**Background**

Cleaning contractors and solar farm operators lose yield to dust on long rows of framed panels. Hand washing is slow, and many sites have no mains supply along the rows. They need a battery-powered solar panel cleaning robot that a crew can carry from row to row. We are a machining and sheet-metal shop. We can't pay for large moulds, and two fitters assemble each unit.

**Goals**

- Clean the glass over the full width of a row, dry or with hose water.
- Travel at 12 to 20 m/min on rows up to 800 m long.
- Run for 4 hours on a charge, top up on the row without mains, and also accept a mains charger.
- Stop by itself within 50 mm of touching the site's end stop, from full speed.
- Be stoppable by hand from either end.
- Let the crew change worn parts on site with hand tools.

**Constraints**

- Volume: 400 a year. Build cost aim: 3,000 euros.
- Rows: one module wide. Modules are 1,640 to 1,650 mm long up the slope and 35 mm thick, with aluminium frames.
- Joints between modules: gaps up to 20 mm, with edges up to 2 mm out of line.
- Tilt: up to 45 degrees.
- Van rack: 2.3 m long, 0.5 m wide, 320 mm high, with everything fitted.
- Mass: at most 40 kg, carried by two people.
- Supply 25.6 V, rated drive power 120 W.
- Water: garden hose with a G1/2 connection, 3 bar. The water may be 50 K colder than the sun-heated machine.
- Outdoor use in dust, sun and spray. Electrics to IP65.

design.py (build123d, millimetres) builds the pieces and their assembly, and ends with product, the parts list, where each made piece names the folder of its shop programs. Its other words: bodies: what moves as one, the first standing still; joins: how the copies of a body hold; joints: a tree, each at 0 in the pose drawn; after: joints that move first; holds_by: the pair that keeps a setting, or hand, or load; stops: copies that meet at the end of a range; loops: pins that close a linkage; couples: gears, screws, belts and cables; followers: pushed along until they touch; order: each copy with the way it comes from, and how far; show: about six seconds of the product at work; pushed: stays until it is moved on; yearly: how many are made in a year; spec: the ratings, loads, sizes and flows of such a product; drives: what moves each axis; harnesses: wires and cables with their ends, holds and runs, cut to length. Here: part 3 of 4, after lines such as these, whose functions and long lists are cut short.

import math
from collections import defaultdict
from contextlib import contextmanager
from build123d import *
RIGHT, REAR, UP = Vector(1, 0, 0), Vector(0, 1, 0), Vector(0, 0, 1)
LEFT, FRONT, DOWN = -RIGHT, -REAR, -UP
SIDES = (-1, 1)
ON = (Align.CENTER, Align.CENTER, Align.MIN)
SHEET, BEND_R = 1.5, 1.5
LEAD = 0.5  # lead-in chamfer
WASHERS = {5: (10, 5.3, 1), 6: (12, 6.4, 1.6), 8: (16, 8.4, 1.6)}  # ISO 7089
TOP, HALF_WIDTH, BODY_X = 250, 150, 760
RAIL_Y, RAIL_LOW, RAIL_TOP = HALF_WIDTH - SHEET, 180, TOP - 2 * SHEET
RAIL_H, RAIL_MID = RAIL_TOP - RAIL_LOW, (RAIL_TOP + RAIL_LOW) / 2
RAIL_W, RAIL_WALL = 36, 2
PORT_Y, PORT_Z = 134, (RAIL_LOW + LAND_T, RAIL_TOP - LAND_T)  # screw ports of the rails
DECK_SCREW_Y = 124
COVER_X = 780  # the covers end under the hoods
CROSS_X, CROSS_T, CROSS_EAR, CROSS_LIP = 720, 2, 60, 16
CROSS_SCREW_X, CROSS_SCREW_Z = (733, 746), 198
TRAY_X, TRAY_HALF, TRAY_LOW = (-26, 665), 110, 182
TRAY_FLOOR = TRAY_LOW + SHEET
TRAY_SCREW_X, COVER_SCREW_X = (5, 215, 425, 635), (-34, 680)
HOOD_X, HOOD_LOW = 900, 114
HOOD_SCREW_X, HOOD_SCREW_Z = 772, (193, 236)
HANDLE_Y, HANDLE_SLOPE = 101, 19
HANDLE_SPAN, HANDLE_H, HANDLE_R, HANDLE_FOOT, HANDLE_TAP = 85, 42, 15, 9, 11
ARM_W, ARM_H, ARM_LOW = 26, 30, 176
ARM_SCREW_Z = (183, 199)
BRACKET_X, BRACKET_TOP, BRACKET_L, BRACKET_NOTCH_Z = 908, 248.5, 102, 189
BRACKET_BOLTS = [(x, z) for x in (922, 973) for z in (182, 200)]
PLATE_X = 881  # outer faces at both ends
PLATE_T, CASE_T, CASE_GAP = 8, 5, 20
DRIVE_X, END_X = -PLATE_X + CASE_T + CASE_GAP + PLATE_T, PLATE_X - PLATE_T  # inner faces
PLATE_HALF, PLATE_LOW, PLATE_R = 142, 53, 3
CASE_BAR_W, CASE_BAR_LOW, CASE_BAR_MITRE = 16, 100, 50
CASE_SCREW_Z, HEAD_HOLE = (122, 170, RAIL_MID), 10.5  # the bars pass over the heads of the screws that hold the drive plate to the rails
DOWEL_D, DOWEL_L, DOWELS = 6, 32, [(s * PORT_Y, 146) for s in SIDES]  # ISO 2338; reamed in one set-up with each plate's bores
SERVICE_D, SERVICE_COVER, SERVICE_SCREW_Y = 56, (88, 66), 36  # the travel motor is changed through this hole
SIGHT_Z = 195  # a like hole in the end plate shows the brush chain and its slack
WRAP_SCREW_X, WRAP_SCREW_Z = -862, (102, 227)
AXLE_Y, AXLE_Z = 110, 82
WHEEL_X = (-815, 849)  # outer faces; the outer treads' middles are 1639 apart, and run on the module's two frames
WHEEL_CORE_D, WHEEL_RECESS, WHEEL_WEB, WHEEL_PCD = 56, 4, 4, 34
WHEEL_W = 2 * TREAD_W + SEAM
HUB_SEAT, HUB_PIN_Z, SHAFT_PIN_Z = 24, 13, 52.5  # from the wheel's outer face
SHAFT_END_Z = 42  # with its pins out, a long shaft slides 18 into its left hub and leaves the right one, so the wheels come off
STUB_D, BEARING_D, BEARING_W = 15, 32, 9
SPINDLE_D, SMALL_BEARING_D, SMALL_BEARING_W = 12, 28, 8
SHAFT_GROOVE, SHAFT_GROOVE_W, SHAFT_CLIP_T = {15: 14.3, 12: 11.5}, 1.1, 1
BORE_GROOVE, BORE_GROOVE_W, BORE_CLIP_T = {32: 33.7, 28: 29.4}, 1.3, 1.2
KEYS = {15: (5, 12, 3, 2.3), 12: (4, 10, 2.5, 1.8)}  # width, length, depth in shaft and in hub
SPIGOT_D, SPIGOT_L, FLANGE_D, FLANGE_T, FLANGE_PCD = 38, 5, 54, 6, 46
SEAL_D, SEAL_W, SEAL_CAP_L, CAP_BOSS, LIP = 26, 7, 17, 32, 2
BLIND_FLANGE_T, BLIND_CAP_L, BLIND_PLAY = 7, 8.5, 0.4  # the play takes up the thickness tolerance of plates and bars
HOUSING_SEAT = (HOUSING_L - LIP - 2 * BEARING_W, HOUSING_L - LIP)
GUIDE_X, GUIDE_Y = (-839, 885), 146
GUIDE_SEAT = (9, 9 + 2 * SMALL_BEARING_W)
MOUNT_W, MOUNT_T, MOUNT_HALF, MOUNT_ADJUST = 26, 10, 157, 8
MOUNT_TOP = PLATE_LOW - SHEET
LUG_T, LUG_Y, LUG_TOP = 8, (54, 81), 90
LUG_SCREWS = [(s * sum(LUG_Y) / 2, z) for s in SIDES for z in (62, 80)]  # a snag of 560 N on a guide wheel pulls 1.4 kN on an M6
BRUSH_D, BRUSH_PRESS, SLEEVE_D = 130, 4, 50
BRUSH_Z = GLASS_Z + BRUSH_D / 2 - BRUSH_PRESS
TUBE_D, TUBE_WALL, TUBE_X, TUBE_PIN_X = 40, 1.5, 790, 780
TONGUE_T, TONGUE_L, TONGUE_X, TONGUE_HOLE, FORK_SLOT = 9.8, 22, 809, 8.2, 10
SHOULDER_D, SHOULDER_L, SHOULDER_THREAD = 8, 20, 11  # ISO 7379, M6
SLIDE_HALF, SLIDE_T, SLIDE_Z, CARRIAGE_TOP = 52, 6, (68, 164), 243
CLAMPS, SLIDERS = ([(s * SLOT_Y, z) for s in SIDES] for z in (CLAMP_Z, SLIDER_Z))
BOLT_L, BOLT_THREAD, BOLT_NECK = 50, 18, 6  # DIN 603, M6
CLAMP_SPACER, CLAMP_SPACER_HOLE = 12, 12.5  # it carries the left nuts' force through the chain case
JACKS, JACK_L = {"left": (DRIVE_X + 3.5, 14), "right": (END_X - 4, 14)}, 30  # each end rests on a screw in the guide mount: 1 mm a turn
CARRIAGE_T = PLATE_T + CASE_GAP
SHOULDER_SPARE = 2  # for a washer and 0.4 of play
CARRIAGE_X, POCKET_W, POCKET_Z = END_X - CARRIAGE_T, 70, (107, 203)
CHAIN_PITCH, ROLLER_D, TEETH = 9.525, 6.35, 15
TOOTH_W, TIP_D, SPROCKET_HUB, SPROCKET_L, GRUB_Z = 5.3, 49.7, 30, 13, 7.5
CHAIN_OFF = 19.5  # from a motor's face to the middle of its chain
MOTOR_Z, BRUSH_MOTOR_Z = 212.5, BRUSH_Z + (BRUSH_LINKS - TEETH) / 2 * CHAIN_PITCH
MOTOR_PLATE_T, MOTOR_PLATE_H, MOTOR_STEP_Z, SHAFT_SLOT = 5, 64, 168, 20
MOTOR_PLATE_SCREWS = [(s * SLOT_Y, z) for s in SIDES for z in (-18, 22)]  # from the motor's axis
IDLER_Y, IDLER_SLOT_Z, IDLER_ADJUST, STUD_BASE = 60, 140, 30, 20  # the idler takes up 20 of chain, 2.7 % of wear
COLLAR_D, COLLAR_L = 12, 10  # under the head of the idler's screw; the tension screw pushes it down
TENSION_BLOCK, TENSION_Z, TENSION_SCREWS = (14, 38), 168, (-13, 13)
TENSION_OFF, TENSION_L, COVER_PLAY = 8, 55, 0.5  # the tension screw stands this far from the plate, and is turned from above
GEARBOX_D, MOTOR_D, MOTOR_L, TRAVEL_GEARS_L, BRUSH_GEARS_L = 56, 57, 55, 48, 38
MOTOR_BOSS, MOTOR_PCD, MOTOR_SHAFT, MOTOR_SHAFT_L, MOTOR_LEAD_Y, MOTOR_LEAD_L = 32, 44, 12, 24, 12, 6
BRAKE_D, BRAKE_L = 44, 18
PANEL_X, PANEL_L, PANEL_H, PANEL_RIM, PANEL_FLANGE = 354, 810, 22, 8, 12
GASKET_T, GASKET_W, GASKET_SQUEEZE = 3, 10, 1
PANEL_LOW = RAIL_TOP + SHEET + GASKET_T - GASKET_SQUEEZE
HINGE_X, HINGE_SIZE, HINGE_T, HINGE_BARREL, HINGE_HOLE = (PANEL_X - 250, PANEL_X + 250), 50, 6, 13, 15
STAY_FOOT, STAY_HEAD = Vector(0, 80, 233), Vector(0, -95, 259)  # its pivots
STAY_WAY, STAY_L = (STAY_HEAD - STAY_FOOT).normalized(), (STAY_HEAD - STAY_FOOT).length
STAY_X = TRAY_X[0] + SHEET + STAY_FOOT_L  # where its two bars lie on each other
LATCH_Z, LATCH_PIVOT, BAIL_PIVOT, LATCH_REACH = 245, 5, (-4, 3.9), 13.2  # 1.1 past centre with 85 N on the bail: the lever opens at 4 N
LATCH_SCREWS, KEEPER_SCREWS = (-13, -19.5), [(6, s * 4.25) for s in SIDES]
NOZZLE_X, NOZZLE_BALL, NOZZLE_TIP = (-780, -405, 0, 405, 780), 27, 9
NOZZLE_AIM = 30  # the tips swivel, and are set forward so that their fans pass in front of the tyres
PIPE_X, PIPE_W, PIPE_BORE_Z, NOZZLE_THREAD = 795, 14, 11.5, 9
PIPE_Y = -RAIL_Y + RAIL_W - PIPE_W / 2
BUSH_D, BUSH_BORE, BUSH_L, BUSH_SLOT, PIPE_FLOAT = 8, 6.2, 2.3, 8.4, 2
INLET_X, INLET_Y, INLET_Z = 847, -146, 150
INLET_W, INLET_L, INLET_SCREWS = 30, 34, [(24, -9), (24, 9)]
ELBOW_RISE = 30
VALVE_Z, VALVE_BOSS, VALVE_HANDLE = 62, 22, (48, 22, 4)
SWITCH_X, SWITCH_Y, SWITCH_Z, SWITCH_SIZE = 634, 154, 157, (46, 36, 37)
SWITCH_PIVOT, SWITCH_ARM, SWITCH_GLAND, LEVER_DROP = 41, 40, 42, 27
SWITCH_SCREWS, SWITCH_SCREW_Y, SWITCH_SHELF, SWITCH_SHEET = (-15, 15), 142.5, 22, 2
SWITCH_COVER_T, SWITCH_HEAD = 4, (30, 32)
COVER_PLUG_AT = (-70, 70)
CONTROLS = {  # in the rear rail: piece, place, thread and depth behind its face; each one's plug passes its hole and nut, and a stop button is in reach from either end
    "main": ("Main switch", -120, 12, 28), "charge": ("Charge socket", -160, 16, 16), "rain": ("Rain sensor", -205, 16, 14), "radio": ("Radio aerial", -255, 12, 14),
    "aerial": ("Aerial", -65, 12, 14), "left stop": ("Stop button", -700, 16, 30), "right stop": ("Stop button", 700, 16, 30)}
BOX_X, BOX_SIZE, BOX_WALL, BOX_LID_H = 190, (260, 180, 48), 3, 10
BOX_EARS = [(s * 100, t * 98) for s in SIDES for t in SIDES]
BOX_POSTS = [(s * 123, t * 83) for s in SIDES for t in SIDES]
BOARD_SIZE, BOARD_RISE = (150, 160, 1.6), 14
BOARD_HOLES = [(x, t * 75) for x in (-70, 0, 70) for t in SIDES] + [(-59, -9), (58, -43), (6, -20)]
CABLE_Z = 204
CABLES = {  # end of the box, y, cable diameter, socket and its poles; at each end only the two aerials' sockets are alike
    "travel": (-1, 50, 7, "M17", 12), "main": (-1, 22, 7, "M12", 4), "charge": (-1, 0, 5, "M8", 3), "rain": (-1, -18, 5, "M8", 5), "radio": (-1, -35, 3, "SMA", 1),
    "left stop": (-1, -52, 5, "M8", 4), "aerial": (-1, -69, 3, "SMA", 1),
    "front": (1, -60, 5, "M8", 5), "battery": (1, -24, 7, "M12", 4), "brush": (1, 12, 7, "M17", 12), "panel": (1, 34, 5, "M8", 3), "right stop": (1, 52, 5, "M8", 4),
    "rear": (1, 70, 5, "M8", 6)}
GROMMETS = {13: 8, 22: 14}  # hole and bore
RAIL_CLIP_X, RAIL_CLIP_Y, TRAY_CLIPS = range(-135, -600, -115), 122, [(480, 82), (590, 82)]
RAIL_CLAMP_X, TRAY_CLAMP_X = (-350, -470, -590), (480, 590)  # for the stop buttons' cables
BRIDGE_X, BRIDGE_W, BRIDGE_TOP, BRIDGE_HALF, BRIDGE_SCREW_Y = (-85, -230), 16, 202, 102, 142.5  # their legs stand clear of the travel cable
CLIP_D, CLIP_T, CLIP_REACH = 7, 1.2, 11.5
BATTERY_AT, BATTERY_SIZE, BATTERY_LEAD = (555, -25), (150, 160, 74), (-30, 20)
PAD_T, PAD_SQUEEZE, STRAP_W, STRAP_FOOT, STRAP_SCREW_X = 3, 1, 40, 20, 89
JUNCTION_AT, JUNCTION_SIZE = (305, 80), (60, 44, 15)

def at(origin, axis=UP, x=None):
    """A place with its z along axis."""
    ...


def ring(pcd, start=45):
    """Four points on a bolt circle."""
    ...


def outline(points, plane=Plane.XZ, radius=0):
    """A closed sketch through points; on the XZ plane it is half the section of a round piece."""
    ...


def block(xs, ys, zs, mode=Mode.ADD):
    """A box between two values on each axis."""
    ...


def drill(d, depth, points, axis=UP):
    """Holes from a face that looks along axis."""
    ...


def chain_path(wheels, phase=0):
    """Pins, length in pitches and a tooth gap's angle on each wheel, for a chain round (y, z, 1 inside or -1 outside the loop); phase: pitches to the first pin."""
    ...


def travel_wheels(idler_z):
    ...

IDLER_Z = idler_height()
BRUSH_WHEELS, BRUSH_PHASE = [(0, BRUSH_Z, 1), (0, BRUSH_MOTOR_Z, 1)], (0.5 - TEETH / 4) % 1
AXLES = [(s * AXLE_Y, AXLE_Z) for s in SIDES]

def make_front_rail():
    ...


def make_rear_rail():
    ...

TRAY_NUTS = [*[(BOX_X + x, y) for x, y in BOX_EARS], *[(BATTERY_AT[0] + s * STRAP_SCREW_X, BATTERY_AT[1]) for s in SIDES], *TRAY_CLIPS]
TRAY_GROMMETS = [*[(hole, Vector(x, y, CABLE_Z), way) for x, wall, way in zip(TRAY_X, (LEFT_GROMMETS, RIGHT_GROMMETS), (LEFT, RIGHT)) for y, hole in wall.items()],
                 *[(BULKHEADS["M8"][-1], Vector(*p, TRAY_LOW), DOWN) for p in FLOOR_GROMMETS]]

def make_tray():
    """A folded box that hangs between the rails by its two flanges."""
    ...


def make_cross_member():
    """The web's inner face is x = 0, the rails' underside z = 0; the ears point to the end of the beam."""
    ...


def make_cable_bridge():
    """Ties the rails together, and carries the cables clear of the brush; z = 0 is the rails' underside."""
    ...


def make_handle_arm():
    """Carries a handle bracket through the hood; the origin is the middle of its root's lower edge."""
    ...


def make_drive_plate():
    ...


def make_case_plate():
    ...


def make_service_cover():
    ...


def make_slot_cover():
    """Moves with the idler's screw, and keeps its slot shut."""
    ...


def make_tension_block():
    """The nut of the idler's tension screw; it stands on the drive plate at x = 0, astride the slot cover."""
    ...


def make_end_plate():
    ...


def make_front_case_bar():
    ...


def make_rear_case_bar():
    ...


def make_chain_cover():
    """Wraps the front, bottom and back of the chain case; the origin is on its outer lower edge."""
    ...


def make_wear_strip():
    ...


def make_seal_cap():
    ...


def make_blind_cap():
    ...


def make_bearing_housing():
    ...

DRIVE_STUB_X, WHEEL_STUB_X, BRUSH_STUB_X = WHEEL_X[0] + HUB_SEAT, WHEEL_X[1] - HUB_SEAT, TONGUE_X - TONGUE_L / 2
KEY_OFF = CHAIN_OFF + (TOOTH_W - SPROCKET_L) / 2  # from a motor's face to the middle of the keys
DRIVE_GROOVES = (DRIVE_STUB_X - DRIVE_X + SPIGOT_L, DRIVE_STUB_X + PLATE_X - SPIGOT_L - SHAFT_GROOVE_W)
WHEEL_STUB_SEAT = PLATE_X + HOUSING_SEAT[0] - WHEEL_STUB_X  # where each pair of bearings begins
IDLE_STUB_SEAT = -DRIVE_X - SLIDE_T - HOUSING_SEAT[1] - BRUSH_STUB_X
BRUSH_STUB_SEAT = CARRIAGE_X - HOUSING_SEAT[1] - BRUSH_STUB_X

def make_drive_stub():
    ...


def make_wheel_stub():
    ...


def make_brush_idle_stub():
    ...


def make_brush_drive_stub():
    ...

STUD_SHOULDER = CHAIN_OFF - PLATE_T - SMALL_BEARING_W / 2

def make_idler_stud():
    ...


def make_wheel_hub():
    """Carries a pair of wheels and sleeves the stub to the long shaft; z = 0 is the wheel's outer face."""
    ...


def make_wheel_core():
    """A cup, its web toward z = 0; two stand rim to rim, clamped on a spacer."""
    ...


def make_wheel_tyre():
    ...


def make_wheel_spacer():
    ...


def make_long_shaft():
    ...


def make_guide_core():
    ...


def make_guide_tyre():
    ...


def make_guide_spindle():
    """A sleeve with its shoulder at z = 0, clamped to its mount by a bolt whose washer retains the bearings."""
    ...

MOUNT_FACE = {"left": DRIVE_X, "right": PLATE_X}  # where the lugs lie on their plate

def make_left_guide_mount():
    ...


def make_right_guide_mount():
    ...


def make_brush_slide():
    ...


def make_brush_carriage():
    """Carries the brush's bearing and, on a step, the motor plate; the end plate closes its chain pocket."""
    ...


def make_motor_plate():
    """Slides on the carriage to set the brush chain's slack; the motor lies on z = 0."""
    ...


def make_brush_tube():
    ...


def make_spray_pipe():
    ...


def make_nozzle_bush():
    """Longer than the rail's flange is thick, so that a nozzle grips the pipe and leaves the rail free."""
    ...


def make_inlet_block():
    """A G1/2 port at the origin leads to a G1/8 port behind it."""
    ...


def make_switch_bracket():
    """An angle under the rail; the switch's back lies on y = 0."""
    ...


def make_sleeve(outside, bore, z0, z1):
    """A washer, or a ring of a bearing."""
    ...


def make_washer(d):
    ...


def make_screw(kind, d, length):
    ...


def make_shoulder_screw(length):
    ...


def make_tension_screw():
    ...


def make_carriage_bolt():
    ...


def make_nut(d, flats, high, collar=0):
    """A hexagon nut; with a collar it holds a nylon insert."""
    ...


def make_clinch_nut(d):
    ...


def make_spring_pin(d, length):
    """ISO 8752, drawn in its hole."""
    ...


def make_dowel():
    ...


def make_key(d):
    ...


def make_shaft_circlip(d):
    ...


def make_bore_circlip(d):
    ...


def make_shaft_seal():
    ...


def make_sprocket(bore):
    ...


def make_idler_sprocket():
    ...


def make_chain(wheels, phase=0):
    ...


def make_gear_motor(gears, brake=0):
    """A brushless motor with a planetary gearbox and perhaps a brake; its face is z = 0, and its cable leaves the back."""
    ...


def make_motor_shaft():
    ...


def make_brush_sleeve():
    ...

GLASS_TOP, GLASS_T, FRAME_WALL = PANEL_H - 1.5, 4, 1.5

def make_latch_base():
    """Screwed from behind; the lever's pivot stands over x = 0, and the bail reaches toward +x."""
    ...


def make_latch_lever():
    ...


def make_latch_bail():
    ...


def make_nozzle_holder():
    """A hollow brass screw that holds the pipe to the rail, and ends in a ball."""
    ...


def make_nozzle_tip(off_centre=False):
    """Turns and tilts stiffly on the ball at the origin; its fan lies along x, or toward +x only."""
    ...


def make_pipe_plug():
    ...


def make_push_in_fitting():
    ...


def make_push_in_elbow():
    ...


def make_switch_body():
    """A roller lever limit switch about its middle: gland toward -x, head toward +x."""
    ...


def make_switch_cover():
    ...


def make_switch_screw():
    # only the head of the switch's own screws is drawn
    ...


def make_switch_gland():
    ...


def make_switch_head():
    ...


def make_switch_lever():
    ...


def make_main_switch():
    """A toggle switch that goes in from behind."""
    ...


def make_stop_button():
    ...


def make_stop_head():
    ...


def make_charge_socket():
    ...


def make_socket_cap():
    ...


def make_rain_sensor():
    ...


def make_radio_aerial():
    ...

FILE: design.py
def make_grommet(hole):
    """Slit on one side, so that it goes round a cable whose plug has passed the bare hole."""
    r, bore = hole / 2, GROMMETS[hole] / 2
    with BuildPart() as part:
        revolve(outline([(bore, 2), (r + 1, 2), (r + 1.8, 1), (r + 1.8, 0), (r, 0), (r, -SHEET), (r + 1.2, -SHEET), (r - 0.5, -SHEET - 2.5), (bore, -SHEET - 2.5)]), Axis.Z)
        block((0, hole), (-0.05, 0.05), (-hole, hole), Mode.SUBTRACT)
    return part.part


def make_cable_clip():
    """A P-clip with its screw at the origin; the cable runs along x."""
    middle = (-CLIP_REACH, CLIP_D / 2 + CLIP_T)
    with BuildPart() as part:
        with BuildSketch(Plane.YZ):
            with Locations((-CLIP_REACH, 0)):
                Rectangle(CLIP_REACH + 5, 2 * CLIP_T, align=(Align.MIN, Align.MIN))
            with Locations(middle):
                Circle(CLIP_D / 2 + CLIP_T - 0.01)
                Circle(CLIP_D / 2, mode=Mode.SUBTRACT)
        extrude(amount=5, both=True)
        drill(4.4, 2 * CLIP_T, [(0, 0)], DOWN)
    return part.part


CLAMP_RISE, CLAMP_REACH = 5, 100


def make_cable_clamp():
    """Stuck down by its base; it grips a cable that runs along x."""
    cable = CABLES["panel"][2]
    with BuildPart() as part:
        Box(25, 25, 1.5, align=ON)
        Box(10, cable + 4, CLAMP_RISE + cable / 2 + 2, align=ON)
        fillet(part.edges().group_by(Axis.Z)[-1].filter_by(Axis.X), 4)
        drill(cable, 10, [(5, 0, CLAMP_RISE)], RIGHT)
    return part.part


# ---------------------------------------------------------------- where each copy goes, in the order of assembly

PLACES, BODIES, JOINS, STEPS = defaultdict(list), defaultdict(list, frame=[]), [], [[]]


def name_copy(piece, place, body):
    PLACES[piece].append(place)
    BODIES[body].append(f"{piece}-{len(PLACES[piece])}")
    return BODIES[body][-1]


def fit_unit(parts, way, travel, **how):
    """One step of the order for (piece, place, body) that come from one side together; gives the copies' names."""
    names = [name_copy(*part) for part in parts]
    STEPS[-1].append({"put": names, **(how or {"from": list(way), "travel": travel})})
    return names


def fit(piece, place, way, travel=40, body="frame"):
    return fit_unit([(piece, place, body)], way, travel)[0]


def fit_each(piece, points, way, travel=None, body="frame"):
    """Screws, nuts or washers at points, which come down their own axis."""
    return fit_unit([(piece, at(p, way), body) for p in points], way, travel or int(piece.rpartition("x")[2]) + 3)


def join(kind, copies, other):
    JOINS.extend([one, other, kind] for one in ([copies] if isinstance(copies, str) else copies))


@contextmanager
def group(name, *path, **how):
    """What is built aside, and then put on as one; path leads from its place outward."""
    STEPS.append([])
    yield
    steps = STEPS.pop()
    STEPS[-1] += [{"group": name, "steps": steps}, {"put": ["@" + name], "path": [list(move) for move in path], **how}]


def bolt_circle(centre, pcd, start=45):
    return [Vector(centre) + Vector(0, u, v) for u, v in ring(pcd, start)]


def fit_bearing(size, place, way, housing, outer_body, inner_body, travel=35):
    outer, inner = fit_unit([(f"Bearing {size} outer ring", place, outer_body), (f"Bearing {size} inner ring", place, inner_body)], way, travel)
    if housing:
        join("press", outer, housing)
    return inner


def fit_circlip(size, place, way, holder, body, travel=40):
    join("snap", fit(f"Circlip {size}", place, way, travel, body), holder)


def fit_housing(name, place, axis, body, stub_piece, stub_place, first, turning):
    """A housing with its two bearings and a stub, screwed to a plate whose face looks along axis."""
    outward = Plane(stub_place).z_dir
    with group(name, axis * 80):
        housing = fit("Bearing housing", place, axis, body=body)
        inners = [fit_bearing(6002, place * Pos(Z=HOUSING_SEAT[0] + k * BEARING_W), -axis, housing, body, turning) for k in (1, 0)]
        fit_circlip(BEARING_D, place * Pos(Z=HOUSING_SEAT[0] - BORE_CLIP_T), -axis, housing, body)
        shaft = fit(stub_piece, stub_place, -outward, 80, turning)
        join("press", inners, shaft)
        fit_circlip(STUB_D, stub_place * Pos(Z=first - SHAFT_CLIP_T), -outward, shaft, turning, 50)
        fit_circlip(STUB_D, stub_place * Pos(Z=first + 2 * BEARING_W), outward, shaft, turning)
    fit_each("Cap screw M4x12", bolt_circle(place.position + axis * FLANGE_T, FLANGE_PCD), axis, body=body)
    return shaft


def fit_key(shaft, bore, face, way, key_way, body):
    """Into a shaft that points along way from a motor's face."""
    join("press", fit(f"Key {KEYS[bore][0]}", at(face + way * KEY_OFF, way, key_way), key_way, 5, body), shaft)


def fit_sprocket(bore, face, way, key_way, body):
    return fit(f"Sprocket {bore}", at(face + way * CHAIN_OFF, -way, key_way), way, body=body)

def fit_set_screw(bore, face, way, key_way, body):
    key_top = bore / 2 - KEYS[bore][2] + KEYS[bore][0]
    fit("Set screw M4x6", at(face + way * (CHAIN_OFF - GRUB_Z) + key_way * (key_top + 6), key_way), key_way, 8, body)


def fit_keyed_sprocket(shaft, *where):
    fit_key(shaft, *where)
    sprocket = fit_sprocket(*where)
    fit_set_screw(*where)
    return sprocket


def fit_motor(name, face, way, key_way, lead_way, plate, screw, body):
    _, shaft = fit_unit([(name, at(face, way, lead_way), body), (name + " shaft", at(face, way, key_way), name.lower())], -way, 40)
    fit_each(screw, bolt_circle(face + way * plate, MOTOR_PCD), way, 45, body)
    return shaft


def fit_wheel(x, y, way, key_way, shaft, body):
    place = at((x, y, AXLE_Z), way, key_way)
    hub, across = fit("Wheel hub", place, way, body=body), way.cross(key_way)
    pin = fit("Spring pin 5x20", at(place.position + way * HUB_PIN_Z, across), across, 25, body)
    join("press", [hub, shaft], pin)
    for half in (place, place * Location((0, 0, WHEEL_W), (180, 0, 0))):
        with group(f"wheel {len(PLACES['Wheel core']) + 1}", way * 65):
            core = fit("Wheel core", half, way, body=body)
            join("overmould", fit("Wheel tyre", half, way, body=body), core)
        if half is place:
            fit("Wheel spacer", place * Pos(Z=WHEEL_RECESS + WHEEL_WEB), way, 55, body)
    seat_z = WHEEL_W - WHEEL_RECESS
    fit_each("Cap screw M4x50", [(place * Pos(*p, seat_z)).position for p in ring(WHEEL_PCD, 0)], way, body=body)
    return hub


GUIDES = {f"{end} {row} guide": (x, s * GUIDE_Y) for end, x in zip(("left", "right"), GUIDE_X) for row, s in zip(("front", "rear"), SIDES)}


def fit_guides(end):
    fit(f"{end.title()} guide mount", Pos(MOUNT_FACE[end], 0, MOUNT_TOP), DOWN, 50)
    fit_each("Cap screw M6x16", [(MOUNT_FACE[end] + LUG_T, y, z) for y, z in LUG_SCREWS], RIGHT)
    fit_each("Jack screw", [(*JACKS[end], SLIDE_Z[0] - JACK_L)], DOWN, JACK_L, end + " jack")
    for body, (x, y) in GUIDES.items():
        if not body.startswith(end):
            continue
        place = Pos(x, y)
        with group(body + " wheel", DOWN * 20):
            core = fit("Guide core", place, DOWN, body=body)
            join("overmould", fit("Guide tyre", place, DOWN, body=body), core)
            inners = [fit_bearing(6001, Pos(x, y, GUIDE_SEAT[0] + k * SMALL_BEARING_W), DOWN, core, body, "frame") for k in (1, 0)]
            fit_circlip(SMALL_BEARING_D, Pos(x, y, GUIDE_SEAT[0] - BORE_CLIP_T), DOWN, core, body)
            join("press", inners, fit("Guide spindle", Pos(x, y, GUIDE_SEAT[1]), UP))
        fit_each("Washer M8", [(x, y, GUIDE_SEAT[0])], DOWN, 15)
        fit_each("Button screw M8x60", [(x, y, GUIDE_SEAT[0] - WASHER_T)], DOWN)
        fit_each("Washer M8", [(x, y, MOUNT_TOP)], UP, 17)
        fit("Lock nut M8", at((x, y, MOUNT_TOP + WASHER_T)), UP, 16)


def fit_arms(end, plate):
    for s in SIDES:
        fit("Handle arm", at((end * PLATE_X, s * HANDLE_Y, ARM_LOW), UP, RIGHT * end), RIGHT * end)
        fit_each("Cap screw M6x20", [(end * (PLATE_X - plate), s * HANDLE_Y, z) for z in ARM_SCREW_Z], LEFT * end)


def fit_with_washers(piece, d, points, way, travel=None, body="frame"):
    washers = fit_each(f"Washer M{d}", points, way, 17, body)
    return washers, fit_each(piece, [Vector(p) + way * WASHERS[d][2] for p in points], way, travel, body)


def fit_clamps(inner, outer, way, thickness):
    """Shoulder screws and carriage bolts through a plate whose face at x = inner looks along way, and the bolts' nuts at x = outer."""
    shoulder = thickness + SHOULDER_SPARE
    fit_each("Washer M8", [(inner, y, z) for y, z in SLIDERS], way, 17)
    sliders = fit_each(f"Shoulder screw 8x{shoulder}", [Vector(inner, y, z) + way * SHOULDER_SPARE for y, z in SLIDERS], way, shoulder + SHOULDER_THREAD + 3)
    bolts = fit_unit([("Carriage bolt", at((inner, y, z), way), "frame") for y, z in CLAMPS], way, 0, path=[list(way * (BOLT_L + MOUNT_W)), list(DOWN * 100)])
    fit_with_washers("Lock nut M6", 6, [(outer, y, z) for y, z in CLAMPS], -way, 16)
    return bolts, sliders


def fit_service_cover(end, z):
    fit("Service cover", at((end * PLATE_X, 0, z), RIGHT * end), RIGHT * end)
    fit_each("Button screw M4x6", [(end * (PLATE_X + SHEET), s * SERVICE_SCREW_Y, z) for s in SIDES], RIGHT * end)


WASHER_T = WASHERS[8][2]
AXLE_BODIES = ("front axle", "rear axle")
KEY_WAYS = [REAR.rotate(Axis.X, angle + 180 / TEETH) for angle in chain_path(travel_wheels(IDLER_Z))[2]]  # front axle, rear axle, idler, motor

# Left end: the chain case with the travel drive
drive_plate = fit("Drive plate", at((DRIVE_X - PLATE_T, 0, 0), RIGHT), UP)
drive_stubs, wheel_sprockets = [], []
for (y, z), body, key_way in zip(AXLES, AXLE_BODIES, KEY_WAYS):
    cap_place, stub_place = at((DRIVE_X, y, z), RIGHT), at((DRIVE_STUB_X, y, z), LEFT, key_way)
    with group(body + " seal cap", RIGHT * 50):
        cap = fit("Seal cap", cap_place, RIGHT)
        join("press", fit("Shaft seal", at((DRIVE_X + SEAL_CAP_L - LIP, y, z), LEFT), LEFT), cap)
        # The inner bearing is pressed onto the stub by its inner ring, up to the circlip, and then into the cap by its outer ring.
        with group(body + " stub", LEFT * 70):
            drive_stubs.append(fit("Drive stub", stub_place, LEFT, 70, body))
            fit_circlip(STUB_D, stub_place * Pos(Z=DRIVE_GROOVES[0]), LEFT, drive_stubs[-1], body)
            join("press", fit_bearing(6002, cap_place * Pos(Z=-SPIGOT_L), RIGHT, cap, "frame", body, 70), drive_stubs[-1])
    fit_each("Cap screw M4x12", bolt_circle((DRIVE_X + FLANGE_T, y, z), FLANGE_PCD), RIGHT)
    wheel_sprockets.append(fit_keyed_sprocket(drive_stubs[-1], STUB_D, Vector(DRIVE_X, y, z), LEFT, key_way, body))
    fit_circlip(STUB_D, stub_place * Pos(Z=DRIVE_GROOVES[1] + SHAFT_GROOVE_W - SHAFT_CLIP_T), LEFT, drive_stubs[-1], body)
    # The outer bearing is pressed on by its inner ring, while the stub stands on its other end.
    join("press", fit_bearing(6002, at((SPIGOT_L - PLATE_X, y, z), LEFT), LEFT, None, "frame", body), drive_stubs[-1])
TRAVEL_FACE = Vector(DRIVE_X, 0, MOTOR_Z)
travel_shaft = fit_motor("Travel motor", TRAVEL_FACE, LEFT, KEY_WAYS[3], REAR, PLATE_T, "Countersunk screw M5x16", "frame")
travel_sprocket = fit_keyed_sprocket(travel_shaft, MOTOR_SHAFT, TRAVEL_FACE, LEFT, KEY_WAYS[3], "travel motor")
stud_place = at((DRIVE_X - PLATE_T, IDLER_Y, IDLER_Z), LEFT, KEY_WAYS[2])
with group("idler", LEFT * 20):
    stud = fit("Idler stud", at(stud_place.position, LEFT, UP), LEFT)
    idler_place = stud_place * Pos(Z=CHAIN_OFF - PLATE_T)
    join("press", fit_unit([("Idler sprocket", idler_place, "idler"), ("Idler inner ring", idler_place, "frame")], LEFT, 20)[1], stud)
    fit_circlip(SPINDLE_D, stud_place * Pos(Z=STUD_SHOULDER + SMALL_BEARING_W), LEFT, stud, "frame")
fit("Slot cover", at((DRIVE_X, IDLER_Y, IDLER_Z), RIGHT), RIGHT)
fit("Idler collar", at((DRIVE_X + SHEET, IDLER_Y, IDLER_Z), RIGHT), RIGHT)
fit_with_washers("Cap screw M6x30", 6, [(DRIVE_X + SHEET + COLLAR_L, IDLER_Y, IDLER_Z)], RIGHT)
fit_unit([("Travel chain", at((DRIVE_X - CHAIN_OFF, 0, 0), RIGHT), "frame")], LEFT, 0, in_place="threaded")
# The chain's slack is felt through the open top of the case, set with the tension screw, and kept by its nut and the idler's own screw.
fit("Tension block", Pos(DRIVE_X, IDLER_Y, TENSION_Z), RIGHT)
fit_each("Button screw M4x20", [(DRIVE_X + TENSION_BLOCK[0], IDLER_Y + y, TENSION_Z + PLATE_T / 2) for y in TENSION_SCREWS], RIGHT)
with group("tension screw", UP * TENSION_L):
    fit_each(f"Hexagon screw M6x{TENSION_L}", [(DRIVE_X + TENSION_OFF, IDLER_Y, IDLER_Z + COLLAR_D / 2 + TENSION_L)], UP)
    fit("Nut M6", Pos(DRIVE_X + TENSION_OFF, IDLER_Y, TENSION_Z + PLATE_T), DOWN)
join("press", fit_each("Dowel pin", [(DRIVE_X - LEAD, y, z) for y, z in DOWELS], LEFT, 12), drive_plate)

# Beam: the rails with their fittings, the tray between them and a cross member slid in at each end
PIPE_AXIS = Vector(0, PIPE_Y, RAIL_LOW + RAIL_WALL + PIPE_BORE_Z)
ELBOW_WAY = REAR.rotate(Axis.X, ELBOW_RISE)
LATCH_PLACE = at((PANEL_X, -RAIL_Y, LATCH_Z), FRONT, UP)
HINGE_LINE = [Vector(x + s * HINGE_HOLE, RAIL_Y, RAIL_TOP) for x in HINGE_X for s in SIDES]
DECK = RAIL_TOP + SHEET
with group("beam", RIGHT * 130):
    rear_rail = fit("Rear rail", Pos(0, RAIL_Y, RAIL_LOW), REAR)
    join("press", fit_each("Clinch nut M5", [p + Vector(0, -RAIL_WALL, -HINGE_HOLE) for p in HINGE_LINE], FRONT, 3), rear_rail)
    controls = {}
    for name, (piece, x, thread, _) in CONTROLS.items():
        place, way = at((x, RAIL_Y, RAIL_MID), REAR), FRONT if piece == "Main switch" else REAR
        controls[name] = fit_unit([(part, place, "frame") for part in [piece] + ["Stop button head"] * (piece == "Stop button")], way, 40)[0]
        fit_each(f"Panel nut M{thread}", [(x, RAIL_Y - RAIL_WALL * (way == REAR), RAIL_MID)], -way, 35)
    fit("Socket cap", at((CONTROLS["charge"][1], RAIL_Y, RAIL_MID), REAR), REAR)
    rail_clamps = fit_each("Cable clamp", [(x, RAIL_Y - RAIL_WALL, RAIL_MID) for x in RAIL_CLAMP_X], FRONT, 40)
    join("glue", rail_clamps, rear_rail)
    rail_clips = fit_each("Cable clip", [(x, RAIL_CLIP_Y, RAIL_LOW + RAIL_WALL) for x in RAIL_CLIP_X], UP, 10)
    fit_each("Button screw M4x12", [(x, RAIL_CLIP_Y, RAIL_LOW) for x in RAIL_CLIP_X], DOWN)
    fit_each("Lock nut M4", [(x, RAIL_CLIP_Y, RAIL_LOW + RAIL_WALL + 2 * CLIP_T) for x in RAIL_CLIP_X], UP, 10)
    with group("tray", UP * 80):
        tray = fit("Tray", Pos(Z=TRAY_LOW), UP)
        join("press", fit_each("Clinch nut M4", [(*p, TRAY_LOW) for p in TRAY_NUTS], DOWN, 5), tray)
        tray_clamps = fit_each("Cable clamp", [(x, TRAY_HALF - SHEET, CABLE_Z) for x in TRAY_CLAMP_X], FRONT, 20)
        join("glue", tray_clamps, tray)
    fit_each("Button screw M4x8", [(x, DECK_SCREW_Y, DECK) for x in TRAY_SCREW_X], UP)
    with group("front rail", FRONT * 50):
        fit("Front rail", Pos(0, -RAIL_Y, RAIL_LOW), FRONT)
        with group("spray pipe", REAR * 30):
            fit("Spray pipe", Pos(PIPE_AXIS), REAR)
            fit("Pipe plug", at(PIPE_AXIS + LEFT * PIPE_X, LEFT), LEFT)
        for x in NOZZLE_X:
            nozzle, inward = "End nozzle" if abs(x) == max(NOZZLE_X) else "Nozzle", LEFT if x > 0 else RIGHT
            seat_z = RAIL_LOW + RAIL_WALL - BUSH_L if x else RAIL_LOW
            if x:
                fit("Nozzle bush", Pos(x, PIPE_Y, seat_z), DOWN, 10)
            fit_unit([(nozzle + " holder", at((x, PIPE_Y, seat_z), DOWN), "frame"),
                      (nozzle + " tip", at((x, PIPE_Y, seat_z - NOZZLE_BALL), DOWN.rotate(Axis.X, -NOZZLE_AIM), inward), "frame")], DOWN, 15)
        fit_unit([("Latch base", LATCH_PLACE, "frame"), ("Latch lever", LATCH_PLACE, "latch"), ("Latch bail", LATCH_PLACE, "bail")], FRONT, 20)
        fit_each("Button screw M3x8", [(PANEL_X, RAIL_WALL - RAIL_Y, LATCH_Z + z) for z in LATCH_SCREWS], REAR)
    fit_each("Button screw M4x8", [(x, -DECK_SCREW_Y, DECK) for x in TRAY_SCREW_X], UP)
    for end in SIDES:
        with group(f"cross member {len(PLACES['Cross member']) + 1}", RIGHT * end * 170):
            member = fit("Cross member", at((end * CROSS_X, 0, RAIL_LOW), UP, RIGHT * end), UP)
            for s in SIDES:
                join("press", fit_each("Clinch nut M5", [(end * x, s * (RAIL_Y - RAIL_WALL - CROSS_T), CROSS_SCREW_Z) for x in CROSS_SCREW_X], FRONT * s, 5), member)
                join("press", fit_each("Clinch nut M4", [(end * HOOD_SCREW_X, s * (RAIL_Y - RAIL_WALL - CROSS_T), z) for z in HOOD_SCREW_Z], FRONT * s, 5), member)
        for s in SIDES:
            fit_each("Button screw M5x8", [(end * x, s * RAIL_Y, CROSS_SCREW_Z) for x in CROSS_SCREW_X], REAR * s)
    bridges = [fit("Cable bridge", Pos(x, 0, RAIL_LOW), DOWN) for x in BRIDGE_X]
    fit_each("Button screw M4x8", [(x, s * BRIDGE_SCREW_Y, RAIL_LOW - CROSS_T) for x in BRIDGE_X for s in SIDES], DOWN)
    fit("Hose elbow", at(PIPE_AXIS + RIGHT * PIPE_X, RIGHT, ELBOW_WAY), RIGHT)
fit_each("Cap screw M6x25", [(DRIVE_X - PLATE_T, s * PORT_Y, z) for s in SIDES for z in PORT_Z], LEFT)

# The chain case is closed over its dowels, and opens again while the drive plate stays on the beam
for piece, s in zip(("Front case bar", "Rear case bar"), SIDES):
    fit(piece, Pos(DRIVE_X - PLATE_T - CASE_GAP / 2, s * PORT_Y, CASE_BAR_LOW), LEFT)
with group("case plate", LEFT * 30):
    fit("Case plate", at((CASE_T - PLATE_X, 0, 0), LEFT, FRONT), LEFT)
    fit_arms(-1, CASE_T)
fit_with_washers("Cap screw M6x35", 6, [(-PLATE_X, s * PORT_Y, z) for s in SIDES for z in CASE_SCREW_Z], LEFT)
for y, z in AXLES:
    fit("Blind cap", at((-PLATE_X, y, z), LEFT), LEFT)
    fit_each("Cap screw M4x12", bolt_circle((-PLATE_X - BLIND_FLANGE_T, y, z), FLANGE_PCD), LEFT)
fit_service_cover(-1, MOTOR_Z)
with group("chain cover", DOWN * 200):
    chain_cover = fit("Chain cover", Pos(-PLATE_X, 0, MOUNT_TOP), DOWN)
    join("glue", fit("Wear strip", Pos(DRIVE_X - PLATE_T - CASE_GAP / 2, 0, PLATE_LOW), UP), chain_cover)
for s in SIDES:
    fit_each("Button screw M4x8", [(WRAP_SCREW_X, s * (PLATE_HALF + SHEET), z) for z in WRAP_SCREW_Z], REAR * s)
fit_guides("left")
left_hubs = [fit_wheel(WHEEL_X[0], y, RIGHT, key_way, shaft, body) for (y, _), key_way, shaft, body in zip(AXLES, KEY_WAYS, drive_stubs, AXLE_BODIES)]
long_shafts = [fit("Long shaft", at((WHEEL_X[0] + SHAFT_END_Z, y, z), RIGHT, key_way), RIGHT, body=body) for (y, z), key_way, body in zip(AXLES, KEY_WAYS, AXLE_BODIES)]
for hub, shaft, (y, z), key_way, body in zip(left_hubs, long_shafts, AXLES, KEY_WAYS, AXLE_BODIES):
    for holders, x, way in (([hub, shaft], WHEEL_X[0] + SHAFT_PIN_Z, RIGHT.cross(key_way)), ([shaft], WHEEL_X[1] - SHAFT_PIN_Z, key_way)):
        join("press", holders, fit("Spring pin 4x20", at((x, y, z), way), way, 22, body))

# Right end: the plate with its wheels, the brush drive and the water inlet
with group("right end", RIGHT * 160):
    fit("End plate", at((END_X, 0, 0), RIGHT), RIGHT)
    fit_arms(1, PLATE_T)
    inlet = Vector(INLET_X, INLET_Y, INLET_Z)
    with group("water inlet", LEFT * 20):
        fit("Inlet block", Pos(inlet), LEFT)
        fit("Hose fitting", at(inlet + REAR * INLET_L, REAR), REAR)
    fit_each("Cap screw M5x16", [(PLATE_X, INLET_Y + y, INLET_Z + z) for y, z in INLET_SCREWS], RIGHT)
    with group("brush drive", LEFT * 20):
        fit("Brush carriage", at((CARRIAGE_X, 0, 0), LEFT, FRONT), LEFT, body="carriage")
        brush_stub = fit_housing("brush drive housing", at((CARRIAGE_X, 0, BRUSH_Z), LEFT), LEFT, "carriage",
                                 "Brush drive stub", at((BRUSH_STUB_X, 0, BRUSH_Z), RIGHT), BRUSH_STUB_SEAT, "brush")
        motor_face = Vector(CARRIAGE_X, 0, BRUSH_MOTOR_Z)
        with group("motor plate", LEFT * 35):
            fit("Motor plate", at(motor_face, LEFT, FRONT), LEFT, body="carriage")
            brush_shaft = fit_motor("Brush motor", motor_face, RIGHT, UP, UP, MOTOR_PLATE_T, "Countersunk screw M5x12", "carriage")
        fit_with_washers("Cap screw M5x16", 5, [(CARRIAGE_X, y, POCKET_Z[1] + z) for y, z in MOTOR_PLATE_SCREWS], LEFT, body="carriage")
        keyed = {brush_stub: (STUB_D, Vector(CARRIAGE_X, 0, BRUSH_Z), RIGHT, DOWN, "brush"), brush_shaft: (MOTOR_SHAFT, motor_face, RIGHT, UP, "brush motor")}
        for shaft, where in keyed.items():
            fit_key(shaft, *where)
        with group("brush chain", RIGHT * 25):  # the endless chain goes on together with its sprockets
            brush_sprockets = [fit_sprocket(*where) for where in keyed.values()]
            fit_unit([("Brush chain", at((CARRIAGE_X + CHAIN_OFF, 0, 0), RIGHT), "carriage")], RIGHT, 0, in_place="threaded")
        for where in keyed.values():
            fit_set_screw(*where)
        fit_each("Button screw M5x6", [(CARRIAGE_X + CHAIN_OFF - GRUB_Z, 0, CARRIAGE_TOP)], UP, body="carriage")
    carriage_bolts, carriage_sliders = fit_clamps(CARRIAGE_X, PLATE_X, LEFT, CARRIAGE_T)
    fit_service_cover(1, SIGHT_Z)
    wheel_stubs = [fit_housing(body + " housing", at((PLATE_X, y, z), RIGHT), RIGHT, "frame", "Wheel stub", at((WHEEL_STUB_X, y, z), RIGHT, key_way), WHEEL_STUB_SEAT, body)
                   for (y, z), key_way, body in zip(AXLES, KEY_WAYS, AXLE_BODIES)]
    for (y, _), key_way, shaft, body in zip(AXLES, KEY_WAYS, wheel_stubs, AXLE_BODIES):
        fit_wheel(WHEEL_X[1], y, LEFT, key_way, shaft, body)
    fit_guides("right")
fit_each("Cap screw M6x25", [(PLATE_X, s * PORT_Y, z) for s in SIDES for z in PORT_Z], RIGHT)

# Brush: its idle end on a slide, then the roller from below
with group("brush slide", RIGHT * 30, DOWN * 170):
    fit("Brush slide", at((DRIVE_X + SLIDE_T, 0, 0), RIGHT), RIGHT, body="slide")
    fit_housing("brush idle housing", at((DRIVE_X + SLIDE_T, 0, BRUSH_Z), RIGHT), RIGHT, "slide", "Brush idle stub", at((-BRUSH_STUB_X, 0, BRUSH_Z), LEFT), IDLE_STUB_SEAT, "brush")
fit_each("Clamp spacer", [(DRIVE_X - PLATE_T, y, z) for y, z in CLAMPS], LEFT, 30)
slide_bolts, slide_sliders = fit_clamps(DRIVE_X + SLIDE_T, -PLATE_X, RIGHT, SLIDE_T)
SWITCHES = {row: Vector(SWITCH_X, s * SWITCH_Y, SWITCH_Z) for row, s in zip(("front", "rear"), SIDES)}
for (row, middle), s in zip(SWITCHES.items(), SIDES):
    back, lever = SWITCH_Y - SWITCH_SIZE[1] / 2, middle + Vector(SWITCH_PIVOT, 0, -LEVER_DROP)
    fit("Switch bracket", at((SWITCH_X, s * back, RAIL_LOW), UP, RIGHT * s), DOWN, 10)
    fit_each("Button screw M4x8", [(SWITCH_X + x, s * SWITCH_SCREW_Y, RAIL_LOW - SWITCH_SHEET) for x in SWITCH_SCREWS], DOWN)
    heads = [*[at(middle + Vector(u * 14.5, v * 13.5, -SWITCH_SIZE[2] / 2 - SWITCH_COVER_T), DOWN) for u in SIDES for v in SIDES],
             *[at(p, RIGHT) for p in bolt_circle(middle + RIGHT * (SWITCH_PIVOT + SWITCH_HEAD[0] / 2), SWITCH_HEAD[0])]]
    fit_unit([("Limit switch", at(middle, UP, RIGHT * s), "frame"), ("Limit switch head", Pos(middle), "frame"), ("Limit switch gland", at(middle, LEFT), "frame"),
              ("Limit switch cover", Pos(middle), "frame"), *[("Limit switch screw", place, "frame") for place in heads],
              ("Limit switch screw", at(lever + Vector(-8, s * 6, 0.5), REAR * s), row + " lever"),
              ("Limit switch lever", Pos(lever), row + " lever"), ("Limit switch roller", Pos(lever + RIGHT * SWITCH_ARM), row + " lever")], REAR * s, 40)
    fit_each("Button screw M4x8", [(SWITCH_X + x, s * (back - SWITCH_SHEET), SWITCH_Z) for x in SWITCH_SCREWS], FRONT * s)
BRUSH_PLACE = at((0, 0, BRUSH_Z), RIGHT)
with group("brush", DOWN * 170):
    brush_tube = fit("Brush tube", BRUSH_PLACE, RIGHT, body="brush")
    fit_unit([("Brush sleeve", BRUSH_PLACE, "brush"), ("Brush tufts", BRUSH_PLACE, "brush")], RIGHT, 2 * TUBE_X + 10)
    for end, pin in zip(SIDES, (TUBE_D, SLEEVE_D)):
        plug = fit("Brush plug", at((end * TUBE_X, 0, BRUSH_Z), RIGHT * end), RIGHT * end, body="brush")
        join("press", [plug, brush_tube], fit(f"Spring pin 5x{pin}", Pos(end * TUBE_PIN_X, 0, BRUSH_Z), UP, 55, "brush"))
for end in SIDES:  # from the rear, over the wheel and between the last tufts
    moves = [list(move) for move in (REAR * 50, REAR * 10 + UP * 16, REAR * 20 + UP * 12, REAR * 100)]
    fit_unit([(f"Shoulder screw 8x{SHOULDER_L}", at((end * TONGUE_X, SHOULDER_L - FORK_SLOT / 2, BRUSH_Z), REAR), "brush")], REAR, 0, path=moves)

# Tray: battery and controller
BOX_PLACE, BATTERY_LOW = Vector(BOX_X, 0, TRAY_FLOOR), TRAY_FLOOR + PAD_T - PAD_SQUEEZE
join("glue", fit("Battery pad", Pos(*BATTERY_AT, TRAY_FLOOR), UP, 70), tray)
fit("Battery", Pos(*BATTERY_AT, BATTERY_LOW), UP, 70)
fit("Battery strap", Pos(*BATTERY_AT, TRAY_FLOOR), UP, 80)
fit_each("Button screw M4x6", [(BATTERY_AT[0] + s * STRAP_SCREW_X, BATTERY_AT[1], TRAY_FLOOR + SHEET) for s in SIDES], UP)
tray_clips = fit_each("Cable clip", [(*p, TRAY_FLOOR) for p in TRAY_CLIPS], UP, 70)
fit_each("Button screw M4x6", [(*p, TRAY_FLOOR + 2 * CLIP_T) for p in TRAY_CLIPS], UP)
BULKHEAD_SEATS = {name: Vector(BOX_X + end * (BOX_SIZE[0] / 2 - BOX_WALL), y, CABLE_Z) for name, (end, y, *_) in CABLES.items()}
bulkheads = {}
with group("controller", UP * 70):
    fit("Controller box", Pos(BOX_PLACE), UP)
    for name, (end, _, _, socket, poles) in CABLES.items():
        out = RIGHT * end
        bulkheads[name] = fit(f"Socket {socket} {poles} pole", at(BULKHEAD_SEATS[name], out), -out, 18)
        fit(f"Socket nut {socket}", at(BULKHEAD_SEATS[name] + out * BOX_WALL, out, UP), out, 15)
    fit("Controller board", Pos(BOX_PLACE + UP * BOARD_RISE), UP)
    board_screws = fit_each("Button screw M3x8", [BOX_PLACE + Vector(*p, BOARD_RISE + BOARD_SIZE[2]) for p in BOARD_HOLES], UP)
box_screws = fit_each("Button screw M4x8", [BOX_PLACE + Vector(*p, BOX_WALL) for p in BOX_EARS], UP)

# Covers, panel, handles and hoods
with group("top cover", UP * 20):
    fit("Top cover", Pos(Z=RAIL_TOP), UP)
    fit("Cover plug", Pos(*COVER_PLUG_AT, DECK), UP)
    fit_each("Panel nut M8", [(*COVER_PLUG_AT, RAIL_TOP)], DOWN, 12)
for hole, point, way in TRAY_GROMMETS:
    join("snap", fit(f"Grommet {hole}", at(point, way), way, 10), tray)
fit("End cover", Pos(COVER_X, 0, RAIL_TOP), UP)
fit_each("Button screw M4x8", [(x, s * DECK_SCREW_Y, DECK) for x in COVER_SCREW_X for s in SIDES], UP)
LID_TOP = BOX_PLACE + UP * (BOX_SIZE[2] + 1 + BOX_LID_H)
fit_unit([("Box seal", Pos(BOX_PLACE + UP * BOX_SIZE[2]), "frame"), ("Box lid", at(LID_TOP, DOWN), "frame")], UP, 30)
fit_each("Button screw M4x20", [LID_TOP + Vector(p) for p in BOX_POSTS], UP)
JUNCTION_LEAD = Vector(PANEL_X + JUNCTION_AT[0] - JUNCTION_SIZE[0] / 2, JUNCTION_AT[1], PANEL_LOW + GLASS_TOP - GLASS_T - CLAMP_RISE)
with group("panel", UP * 40, aside={"Latch bail-1": list(FRONT * 9)}):  # the bail is swung out of the way
    glass, frame, *bonded = fit_unit([(piece, Pos(PANEL_X, 0, PANEL_LOW), "lid") for piece in ("Panel glass", "Panel frame", "Panel cells", "Panel junction box")], UP, 30)
    lid_clamp = fit("Cable clamp", at(JUNCTION_LEAD + Vector(-CLAMP_REACH, 0, CLAMP_RISE), DOWN), DOWN, body="lid")
    join("glue", [*bonded, lid_clamp], glass)
    join("glue", fit("Lid gasket", Pos(PANEL_X, 0, PANEL_LOW - GASKET_T), DOWN, body="lid"), frame)
    for x in HINGE_X:
        hinge_place = at((x, RAIL_Y, RAIL_TOP), REAR, UP)
        fit_unit([("Hinge moving leaf", hinge_place, "lid"), ("Hinge fixed leaf", hinge_place, "frame")], REAR, 20)
    fit_each("Countersunk screw M5x12", [p + Vector(0, HINGE_T, HINGE_HOLE) for p in HINGE_LINE], REAR, body="lid")
    stay_place = at(STAY_FOOT + RIGHT * STAY_X, RIGHT, STAY_WAY)
    fit_unit([("Stay post", stay_place * Pos(X=STAY_L), "lid"), ("Stay slide", stay_place, "stay slide"), ("Stay arm", stay_place, "stay"), ("Stay foot", stay_place, "frame")], RIGHT, 15)
    fit("Latch keeper", LATCH_PLACE * Pos(X=LATCH_REACH), FRONT, body="lid")
    fit_each("Button screw M2.5x6", [(LATCH_PLACE * Pos(LATCH_REACH + x, y, 0.8)).position for x, y in KEEPER_SCREWS], FRONT, body="lid")
fit_each("Countersunk screw M5x12", [p + Vector(0, HINGE_T, -HINGE_HOLE) for p in HINGE_LINE], REAR)
fit_each("Button screw M5x8", [STAY_FOOT + RIGHT * TRAY_X[0]], LEFT)
for end in SIDES:
    for s in SIDES:
        bracket = at((end * BRACKET_X, s * HANDLE_Y, BRACKET_TOP), UP, RIGHT * end) * Rot(Y=HANDLE_SLOPE)
        normal = Plane(bracket).z_dir
        with group(f"handle {len(PLACES['Handle']) + 1}", UP * 80):
            fit("Handle bracket", bracket, UP)
            fit("Handle", bracket * Pos(X=HANDLE_FOOT), normal)
            fit_unit([("Button screw M4x10", bracket * Location((x, 0, -SHEET), (180, 0, 0)), "frame") for x in (HANDLE_FOOT, HANDLE_FOOT + HANDLE_SPAN)], -normal, 15)
        for piece, way, travel in (("Cap screw M4x35", REAR, 38), ("Lock nut M4", FRONT, 10)):
            fit_each(piece, [Vector(end * x, s * HANDLE_Y, z) + way * (ARM_W / 2 + SHEET) for x, z in BRACKET_BOLTS], way, travel)
VALVE_AT = inlet + FRONT * VALVE_Z
fit_unit([("Valve body", at(inlet, FRONT), "frame"), ("Valve nut", at(inlet, FRONT), "frame"), ("Valve handle", at(VALVE_AT, UP, FRONT), "valve")], FRONT, 20)

for end in SIDES:  # six screws free a hood, and with it the chains, their tensioners and the oil plug
    with group(f"hood {len(PLACES['Hood']) + 1}", UP * 180):
        hood = fit("Hood", at((end * BODY_X, 0, TOP), UP, RIGHT * end), UP)
        for s in SIDES:
            join("glue", fit("Bracket pad", at((end * HOOD_X, s * HANDLE_Y, RAIL_TOP), RIGHT * end, REAR * end), RIGHT * end, 10), hood)
    fit_each("Button screw M4x10", [(end * HOOD_SCREW_X, s * DECK_SCREW_Y, TOP) for s in SIDES], UP)
    for s in SIDES:
        fit_each("Button screw M4x10", [(end * HOOD_SCREW_X, s * HALF_WIDTH, z) for z in HOOD_SCREW_Z], REAR * s)


def copies(piece, shape):
    return [place * shape for place in PLACES[piece]]


if __name__ == "__main__":
    assembly = Compound(children=[
        *copies("Drive plate", make_drive_plate()),  # Drive plate
        *copies("Seal cap", make_seal_cap()),  # Seal cap
        *copies("Shaft seal", make_shaft_seal()),  # Shaft seal
        *copies("Bearing 6002 outer ring", make_sleeve(BEARING_D, 20.6, 0, BEARING_W)),  # Bearing 6002 outer ring
        *copies("Bearing 6002 inner ring", make_sleeve(20.4, STUB_D, 0, BEARING_W)),  # Bearing 6002 inner ring
        *copies("Drive stub", make_drive_stub()),  # Drive stub
        *copies("Circlip 15", make_shaft_circlip(STUB_D)),  # Circlip 15
        *copies("Cap screw M4x12", make_screw("Cap", 4, 12)),  # Cap screw M4x12
        *copies("Key 5", make_key(STUB_D)),  # Key 5
        *copies("Sprocket 15", make_sprocket(STUB_D)),  # Sprocket 15
        *copies("Set screw M4x6", make_screw("Set", 4, 6)),  # Set screw M4x6
        *copies("Travel motor", make_gear_motor(TRAVEL_GEARS_L, BRAKE_L)),  # Travel motor
        *copies("Travel motor shaft", make_motor_shaft()),  # Travel motor shaft
        *copies("Countersunk screw M5x16", make_screw("Countersunk", 5, 16)),  # Countersunk screw M5x16
        *copies("Key 4", make_key(MOTOR_SHAFT)),  # Key 4
        *copies("Sprocket 12", make_sprocket(MOTOR_SHAFT)),  # Sprocket 12
        *copies("Idler stud", make_idler_stud()),  # Idler stud
        *copies("Idler sprocket", make_idler_sprocket()),  # Idler sprocket
        *copies("Idler inner ring", make_sleeve(17.1, SPINDLE_D, -SMALL_BEARING_W / 2, SMALL_BEARING_W / 2)),  # Idler inner ring
        *copies("Circlip 12", make_shaft_circlip(SPINDLE_D)),  # Circlip 12
        *copies("Slot cover", make_slot_cover()),  # Slot cover
        *copies("Idler collar", make_sleeve(COLLAR_D, 6.4, 0, COLLAR_L)),  # Idler collar
        *copies("Cap screw M6x30", make_screw("Cap", 6, 30)),  # Cap screw M6x30
        *copies("Tension block", make_tension_block()),  # Tension block
        *copies("Hexagon screw M6x55", make_tension_screw()),  # Hexagon screw M6x55
        *copies("Nut M6", make_nut(6, 10, 5.2)),  # Nut M6
        *copies("Washer M6", make_washer(6)),  # Washer M6
        *copies("Cap screw M6x20", make_screw("Cap", 6, 20)),  # Cap screw M6x20
        *copies("Travel chain", make_chain(travel_wheels(IDLER_Z))),  # Travel chain
        *copies("Dowel pin", make_dowel()),  # Dowel pin
        *copies("Front case bar", make_front_case_bar()),  # Front case bar
        *copies("Rear case bar", make_rear_case_bar()),  # Rear case bar
        *copies("Case plate", make_case_plate()),  # Case plate
        *copies("Blind cap", make_blind_cap()),  # Blind cap
        *copies("Handle arm", make_handle_arm()),  # Handle arm
        *copies("Cap screw M6x35", make_screw("Cap", 6, 35)),  # Cap screw M6x35
        *copies("Service cover", make_service_cover()),  # Service cover
        *copies("Button screw M4x6", make_screw("Button", 4, 6)),  # Button screw M4x6
        *copies("Chain cover", make_chain_cover()),  # Chain cover
        *copies("Wear strip", make_wear_strip()),  # Wear strip
        *copies("Button screw M4x8", make_screw("Button", 4, 8)),  # Button screw M4x8
        *copies("Left guide mount", make_left_guide_mount()),  # Left guide mount
        *copies("Jack screw", make_screw("Cap", 6, JACK_L)),  # Jack screw
        *copies("Guide core", make_guide_core()),  # Guide core
        *copies("Guide tyre", make_guide_tyre()),  # Guide tyre
        *copies("Bearing 6001 outer ring", make_sleeve(SMALL_BEARING_D, 17.3, 0, SMALL_BEARING_W)),  # Bearing 6001 outer ring
        *copies("Bearing 6001 inner ring", make_sleeve(17.1, SPINDLE_D, 0, SMALL_BEARING_W)),  # Bearing 6001 inner ring
        *copies("Circlip 28", make_bore_circlip(SMALL_BEARING_D)),  # Circlip 28
        *copies("Guide spindle", make_guide_spindle()),  # Guide spindle
        *copies("Washer M8", make_washer(8)),  # Washer M8
        *copies("Button screw M8x60", make_screw("Button", 8, 60)),  # Button screw M8x60
        *copies("Lock nut M8", make_nut(8, 13, 6.8, 2.4)),  # Lock nut M8
        *copies("Wheel hub", make_wheel_hub()),  # Wheel hub
        *copies("Spring pin 5x20", make_spring_pin(5, 20)),  # Spring pin 5x20
        *copies("Wheel core", make_wheel_core()),  # Wheel core
        *copies("Wheel tyre", make_wheel_tyre()),  # Wheel tyre
        *copies("Wheel spacer", make_wheel_spacer()),  # Wheel spacer
        *copies("Cap screw M4x50", make_screw("Cap", 4, 50)),  # Cap screw M4x50
        *copies("Rear rail", make_rear_rail()),  # Rear rail
        *copies("Clinch nut M5", make_clinch_nut(5)),  # Clinch nut M5
        *copies("Main switch", make_main_switch()),  # Main switch
        *copies("Panel nut M12", make_nut(12, 15, 3)),  # Panel nut M12
        *copies("Stop button", make_stop_button()),  # Stop button
        *copies("Stop button head", make_stop_head()),  # Stop button head
        *copies("Panel nut M16", make_nut(16, 19, 3)),  # Panel nut M16
        *copies("Charge socket", make_charge_socket()),  # Charge socket
        *copies("Rain sensor", make_rain_sensor()),  # Rain sensor
        *copies("Radio aerial", make_radio_aerial()),  # Radio aerial
        *copies("Socket cap", make_socket_cap()),  # Socket cap
        *copies("Cable clip", make_cable_clip()),  # Cable clip
        *copies("Button screw M4x12", make_screw("Button", 4, 12)),  # Button screw M4x12
        *copies("Lock nut M4", make_nut(4, 7, 3.2, 1.8)),  # Lock nut M4
        *copies("Tray", make_tray()),  # Tray
        *copies("Clinch nut M4", make_clinch_nut(4)),  # Clinch nut M4
        *copies("Grommet 13", make_grommet(13)),  # Grommet 13
        *copies("Grommet 22", make_grommet(22)),  # Grommet 22
        *copies("Front rail", make_front_rail()),  # Front rail
        *copies("Spray pipe", make_spray_pipe()),  # Spray pipe
        *copies("Pipe plug", make_pipe_plug()),  # Pipe plug
        *copies("Nozzle bush", make_nozzle_bush()),  # Nozzle bush
        *copies("Nozzle holder", make_nozzle_holder()),  # Nozzle holder
        *copies("Nozzle tip", make_nozzle_tip()),  # Nozzle tip
        *copies("End nozzle holder", make_nozzle_holder()),  # End nozzle holder
        *copies("End nozzle tip", make_nozzle_tip(off_centre=True)),  # End nozzle tip
        *copies("Latch base", make_latch_base()),  # Latch base
        *copies("Latch lever", make_latch_lever()),  # Latch lever
        *copies("Latch bail", make_latch_bail()),  # Latch bail
        *copies("Button screw M3x8", make_screw("Button", 3, 8)),  # Button screw M3x8
        *copies("Cross member", make_cross_member()),  # Cross member
        *copies("Button screw M5x8", make_screw("Button", 5, 8)),  # Button screw M5x8
        *copies("Cable bridge", make_cable_bridge()),  # Cable bridge
        *copies("Hose elbow", make_push_in_elbow()),  # Hose elbow
        *copies("Long shaft", make_long_shaft()),  # Long shaft
        *copies("Spring pin 4x20", make_spring_pin(4, 20)),  # Spring pin 4x20
        *copies("End plate", make_end_plate()),  # End plate
        *copies("Inlet block", make_inlet_block()),  # Inlet block
        *copies("Hose fitting", make_push_in_fitting()),  # Hose fitting
        *copies("Cap screw M5x16", make_screw("Cap", 5, 16)),  # Cap screw M5x16
        *copies("Brush carriage", make_brush_carriage()),  # Brush carriage
        *copies("Bearing housing", make_bearing_housing()),  # Bearing housing
        *copies("Circlip 32", make_bore_circlip(BEARING_D)),  # Circlip 32
        *copies("Brush drive stub", make_brush_drive_stub()),  # Brush drive stub
        *copies("Motor plate", make_motor_plate()),  # Motor plate
        *copies("Washer M5", make_washer(5)),  # Washer M5
        *copies("Brush motor", make_gear_motor(BRUSH_GEARS_L)),  # Brush motor
        *copies("Brush motor shaft", make_motor_shaft()),  # Brush motor shaft
        *copies("Brush chain", make_chain(BRUSH_WHEELS, BRUSH_PHASE)),  # Brush chain
        *copies("Button screw M5x6", make_screw("Button", 5, 6)),  # Button screw M5x6
        *copies("Carriage bolt", make_carriage_bolt()),  # Carriage bolt
        *copies("Lock nut M6", make_nut(6, 10, 5.2, 1.8)),  # Lock nut M6
        *copies("Shoulder screw 8x30", make_shoulder_screw(30)),  # Shoulder screw 8x30
        *copies("Shoulder screw 8x8", make_shoulder_screw(8)),  # Shoulder screw 8x8
        *copies("Clamp spacer", make_sleeve(CLAMP_SPACER, 6.4, 0, CASE_GAP + CASE_T)),  # Clamp spacer
        *copies("Wheel stub", make_wheel_stub()),  # Wheel stub
        *copies("Right guide mount", make_right_guide_mount()),  # Right guide mount
        *copies("Cap screw M6x25", make_screw("Cap", 6, 25)),  # Cap screw M6x25
        *copies("Brush slide", make_brush_slide()),  # Brush slide
        *copies("Brush idle stub", make_brush_idle_stub()),  # Brush idle stub
        *copies("Cap screw M6x16", make_screw("Cap", 6, 16)),  # Cap screw M6x16
        *copies("Switch bracket", make_switch_bracket()),  # Switch bracket
        *copies("Limit switch", make_switch_body()),  # Limit switch
        *copies("Limit switch head", make_switch_head()),  # Limit switch head
        *copies("Limit switch cover", make_switch_cover()),  # Limit switch cover
        *copies("Limit switch screw", make_switch_screw()),  # Limit switch screw
        *copies("Limit switch gland", make_switch_gland()),  # Limit switch gland
        *copies("Limit switch lever", make_switch_lever()),  # Limit switch lever
        *copies("Limit switch roller", make_sleeve(26, 5, -12.5, -3.5)),  # Limit switch roller
        *copies("Brush tube", make_brush_tube()),  # Brush tube
        *copies("Brush sleeve", make_brush_sleeve()),  # Brush sleeve
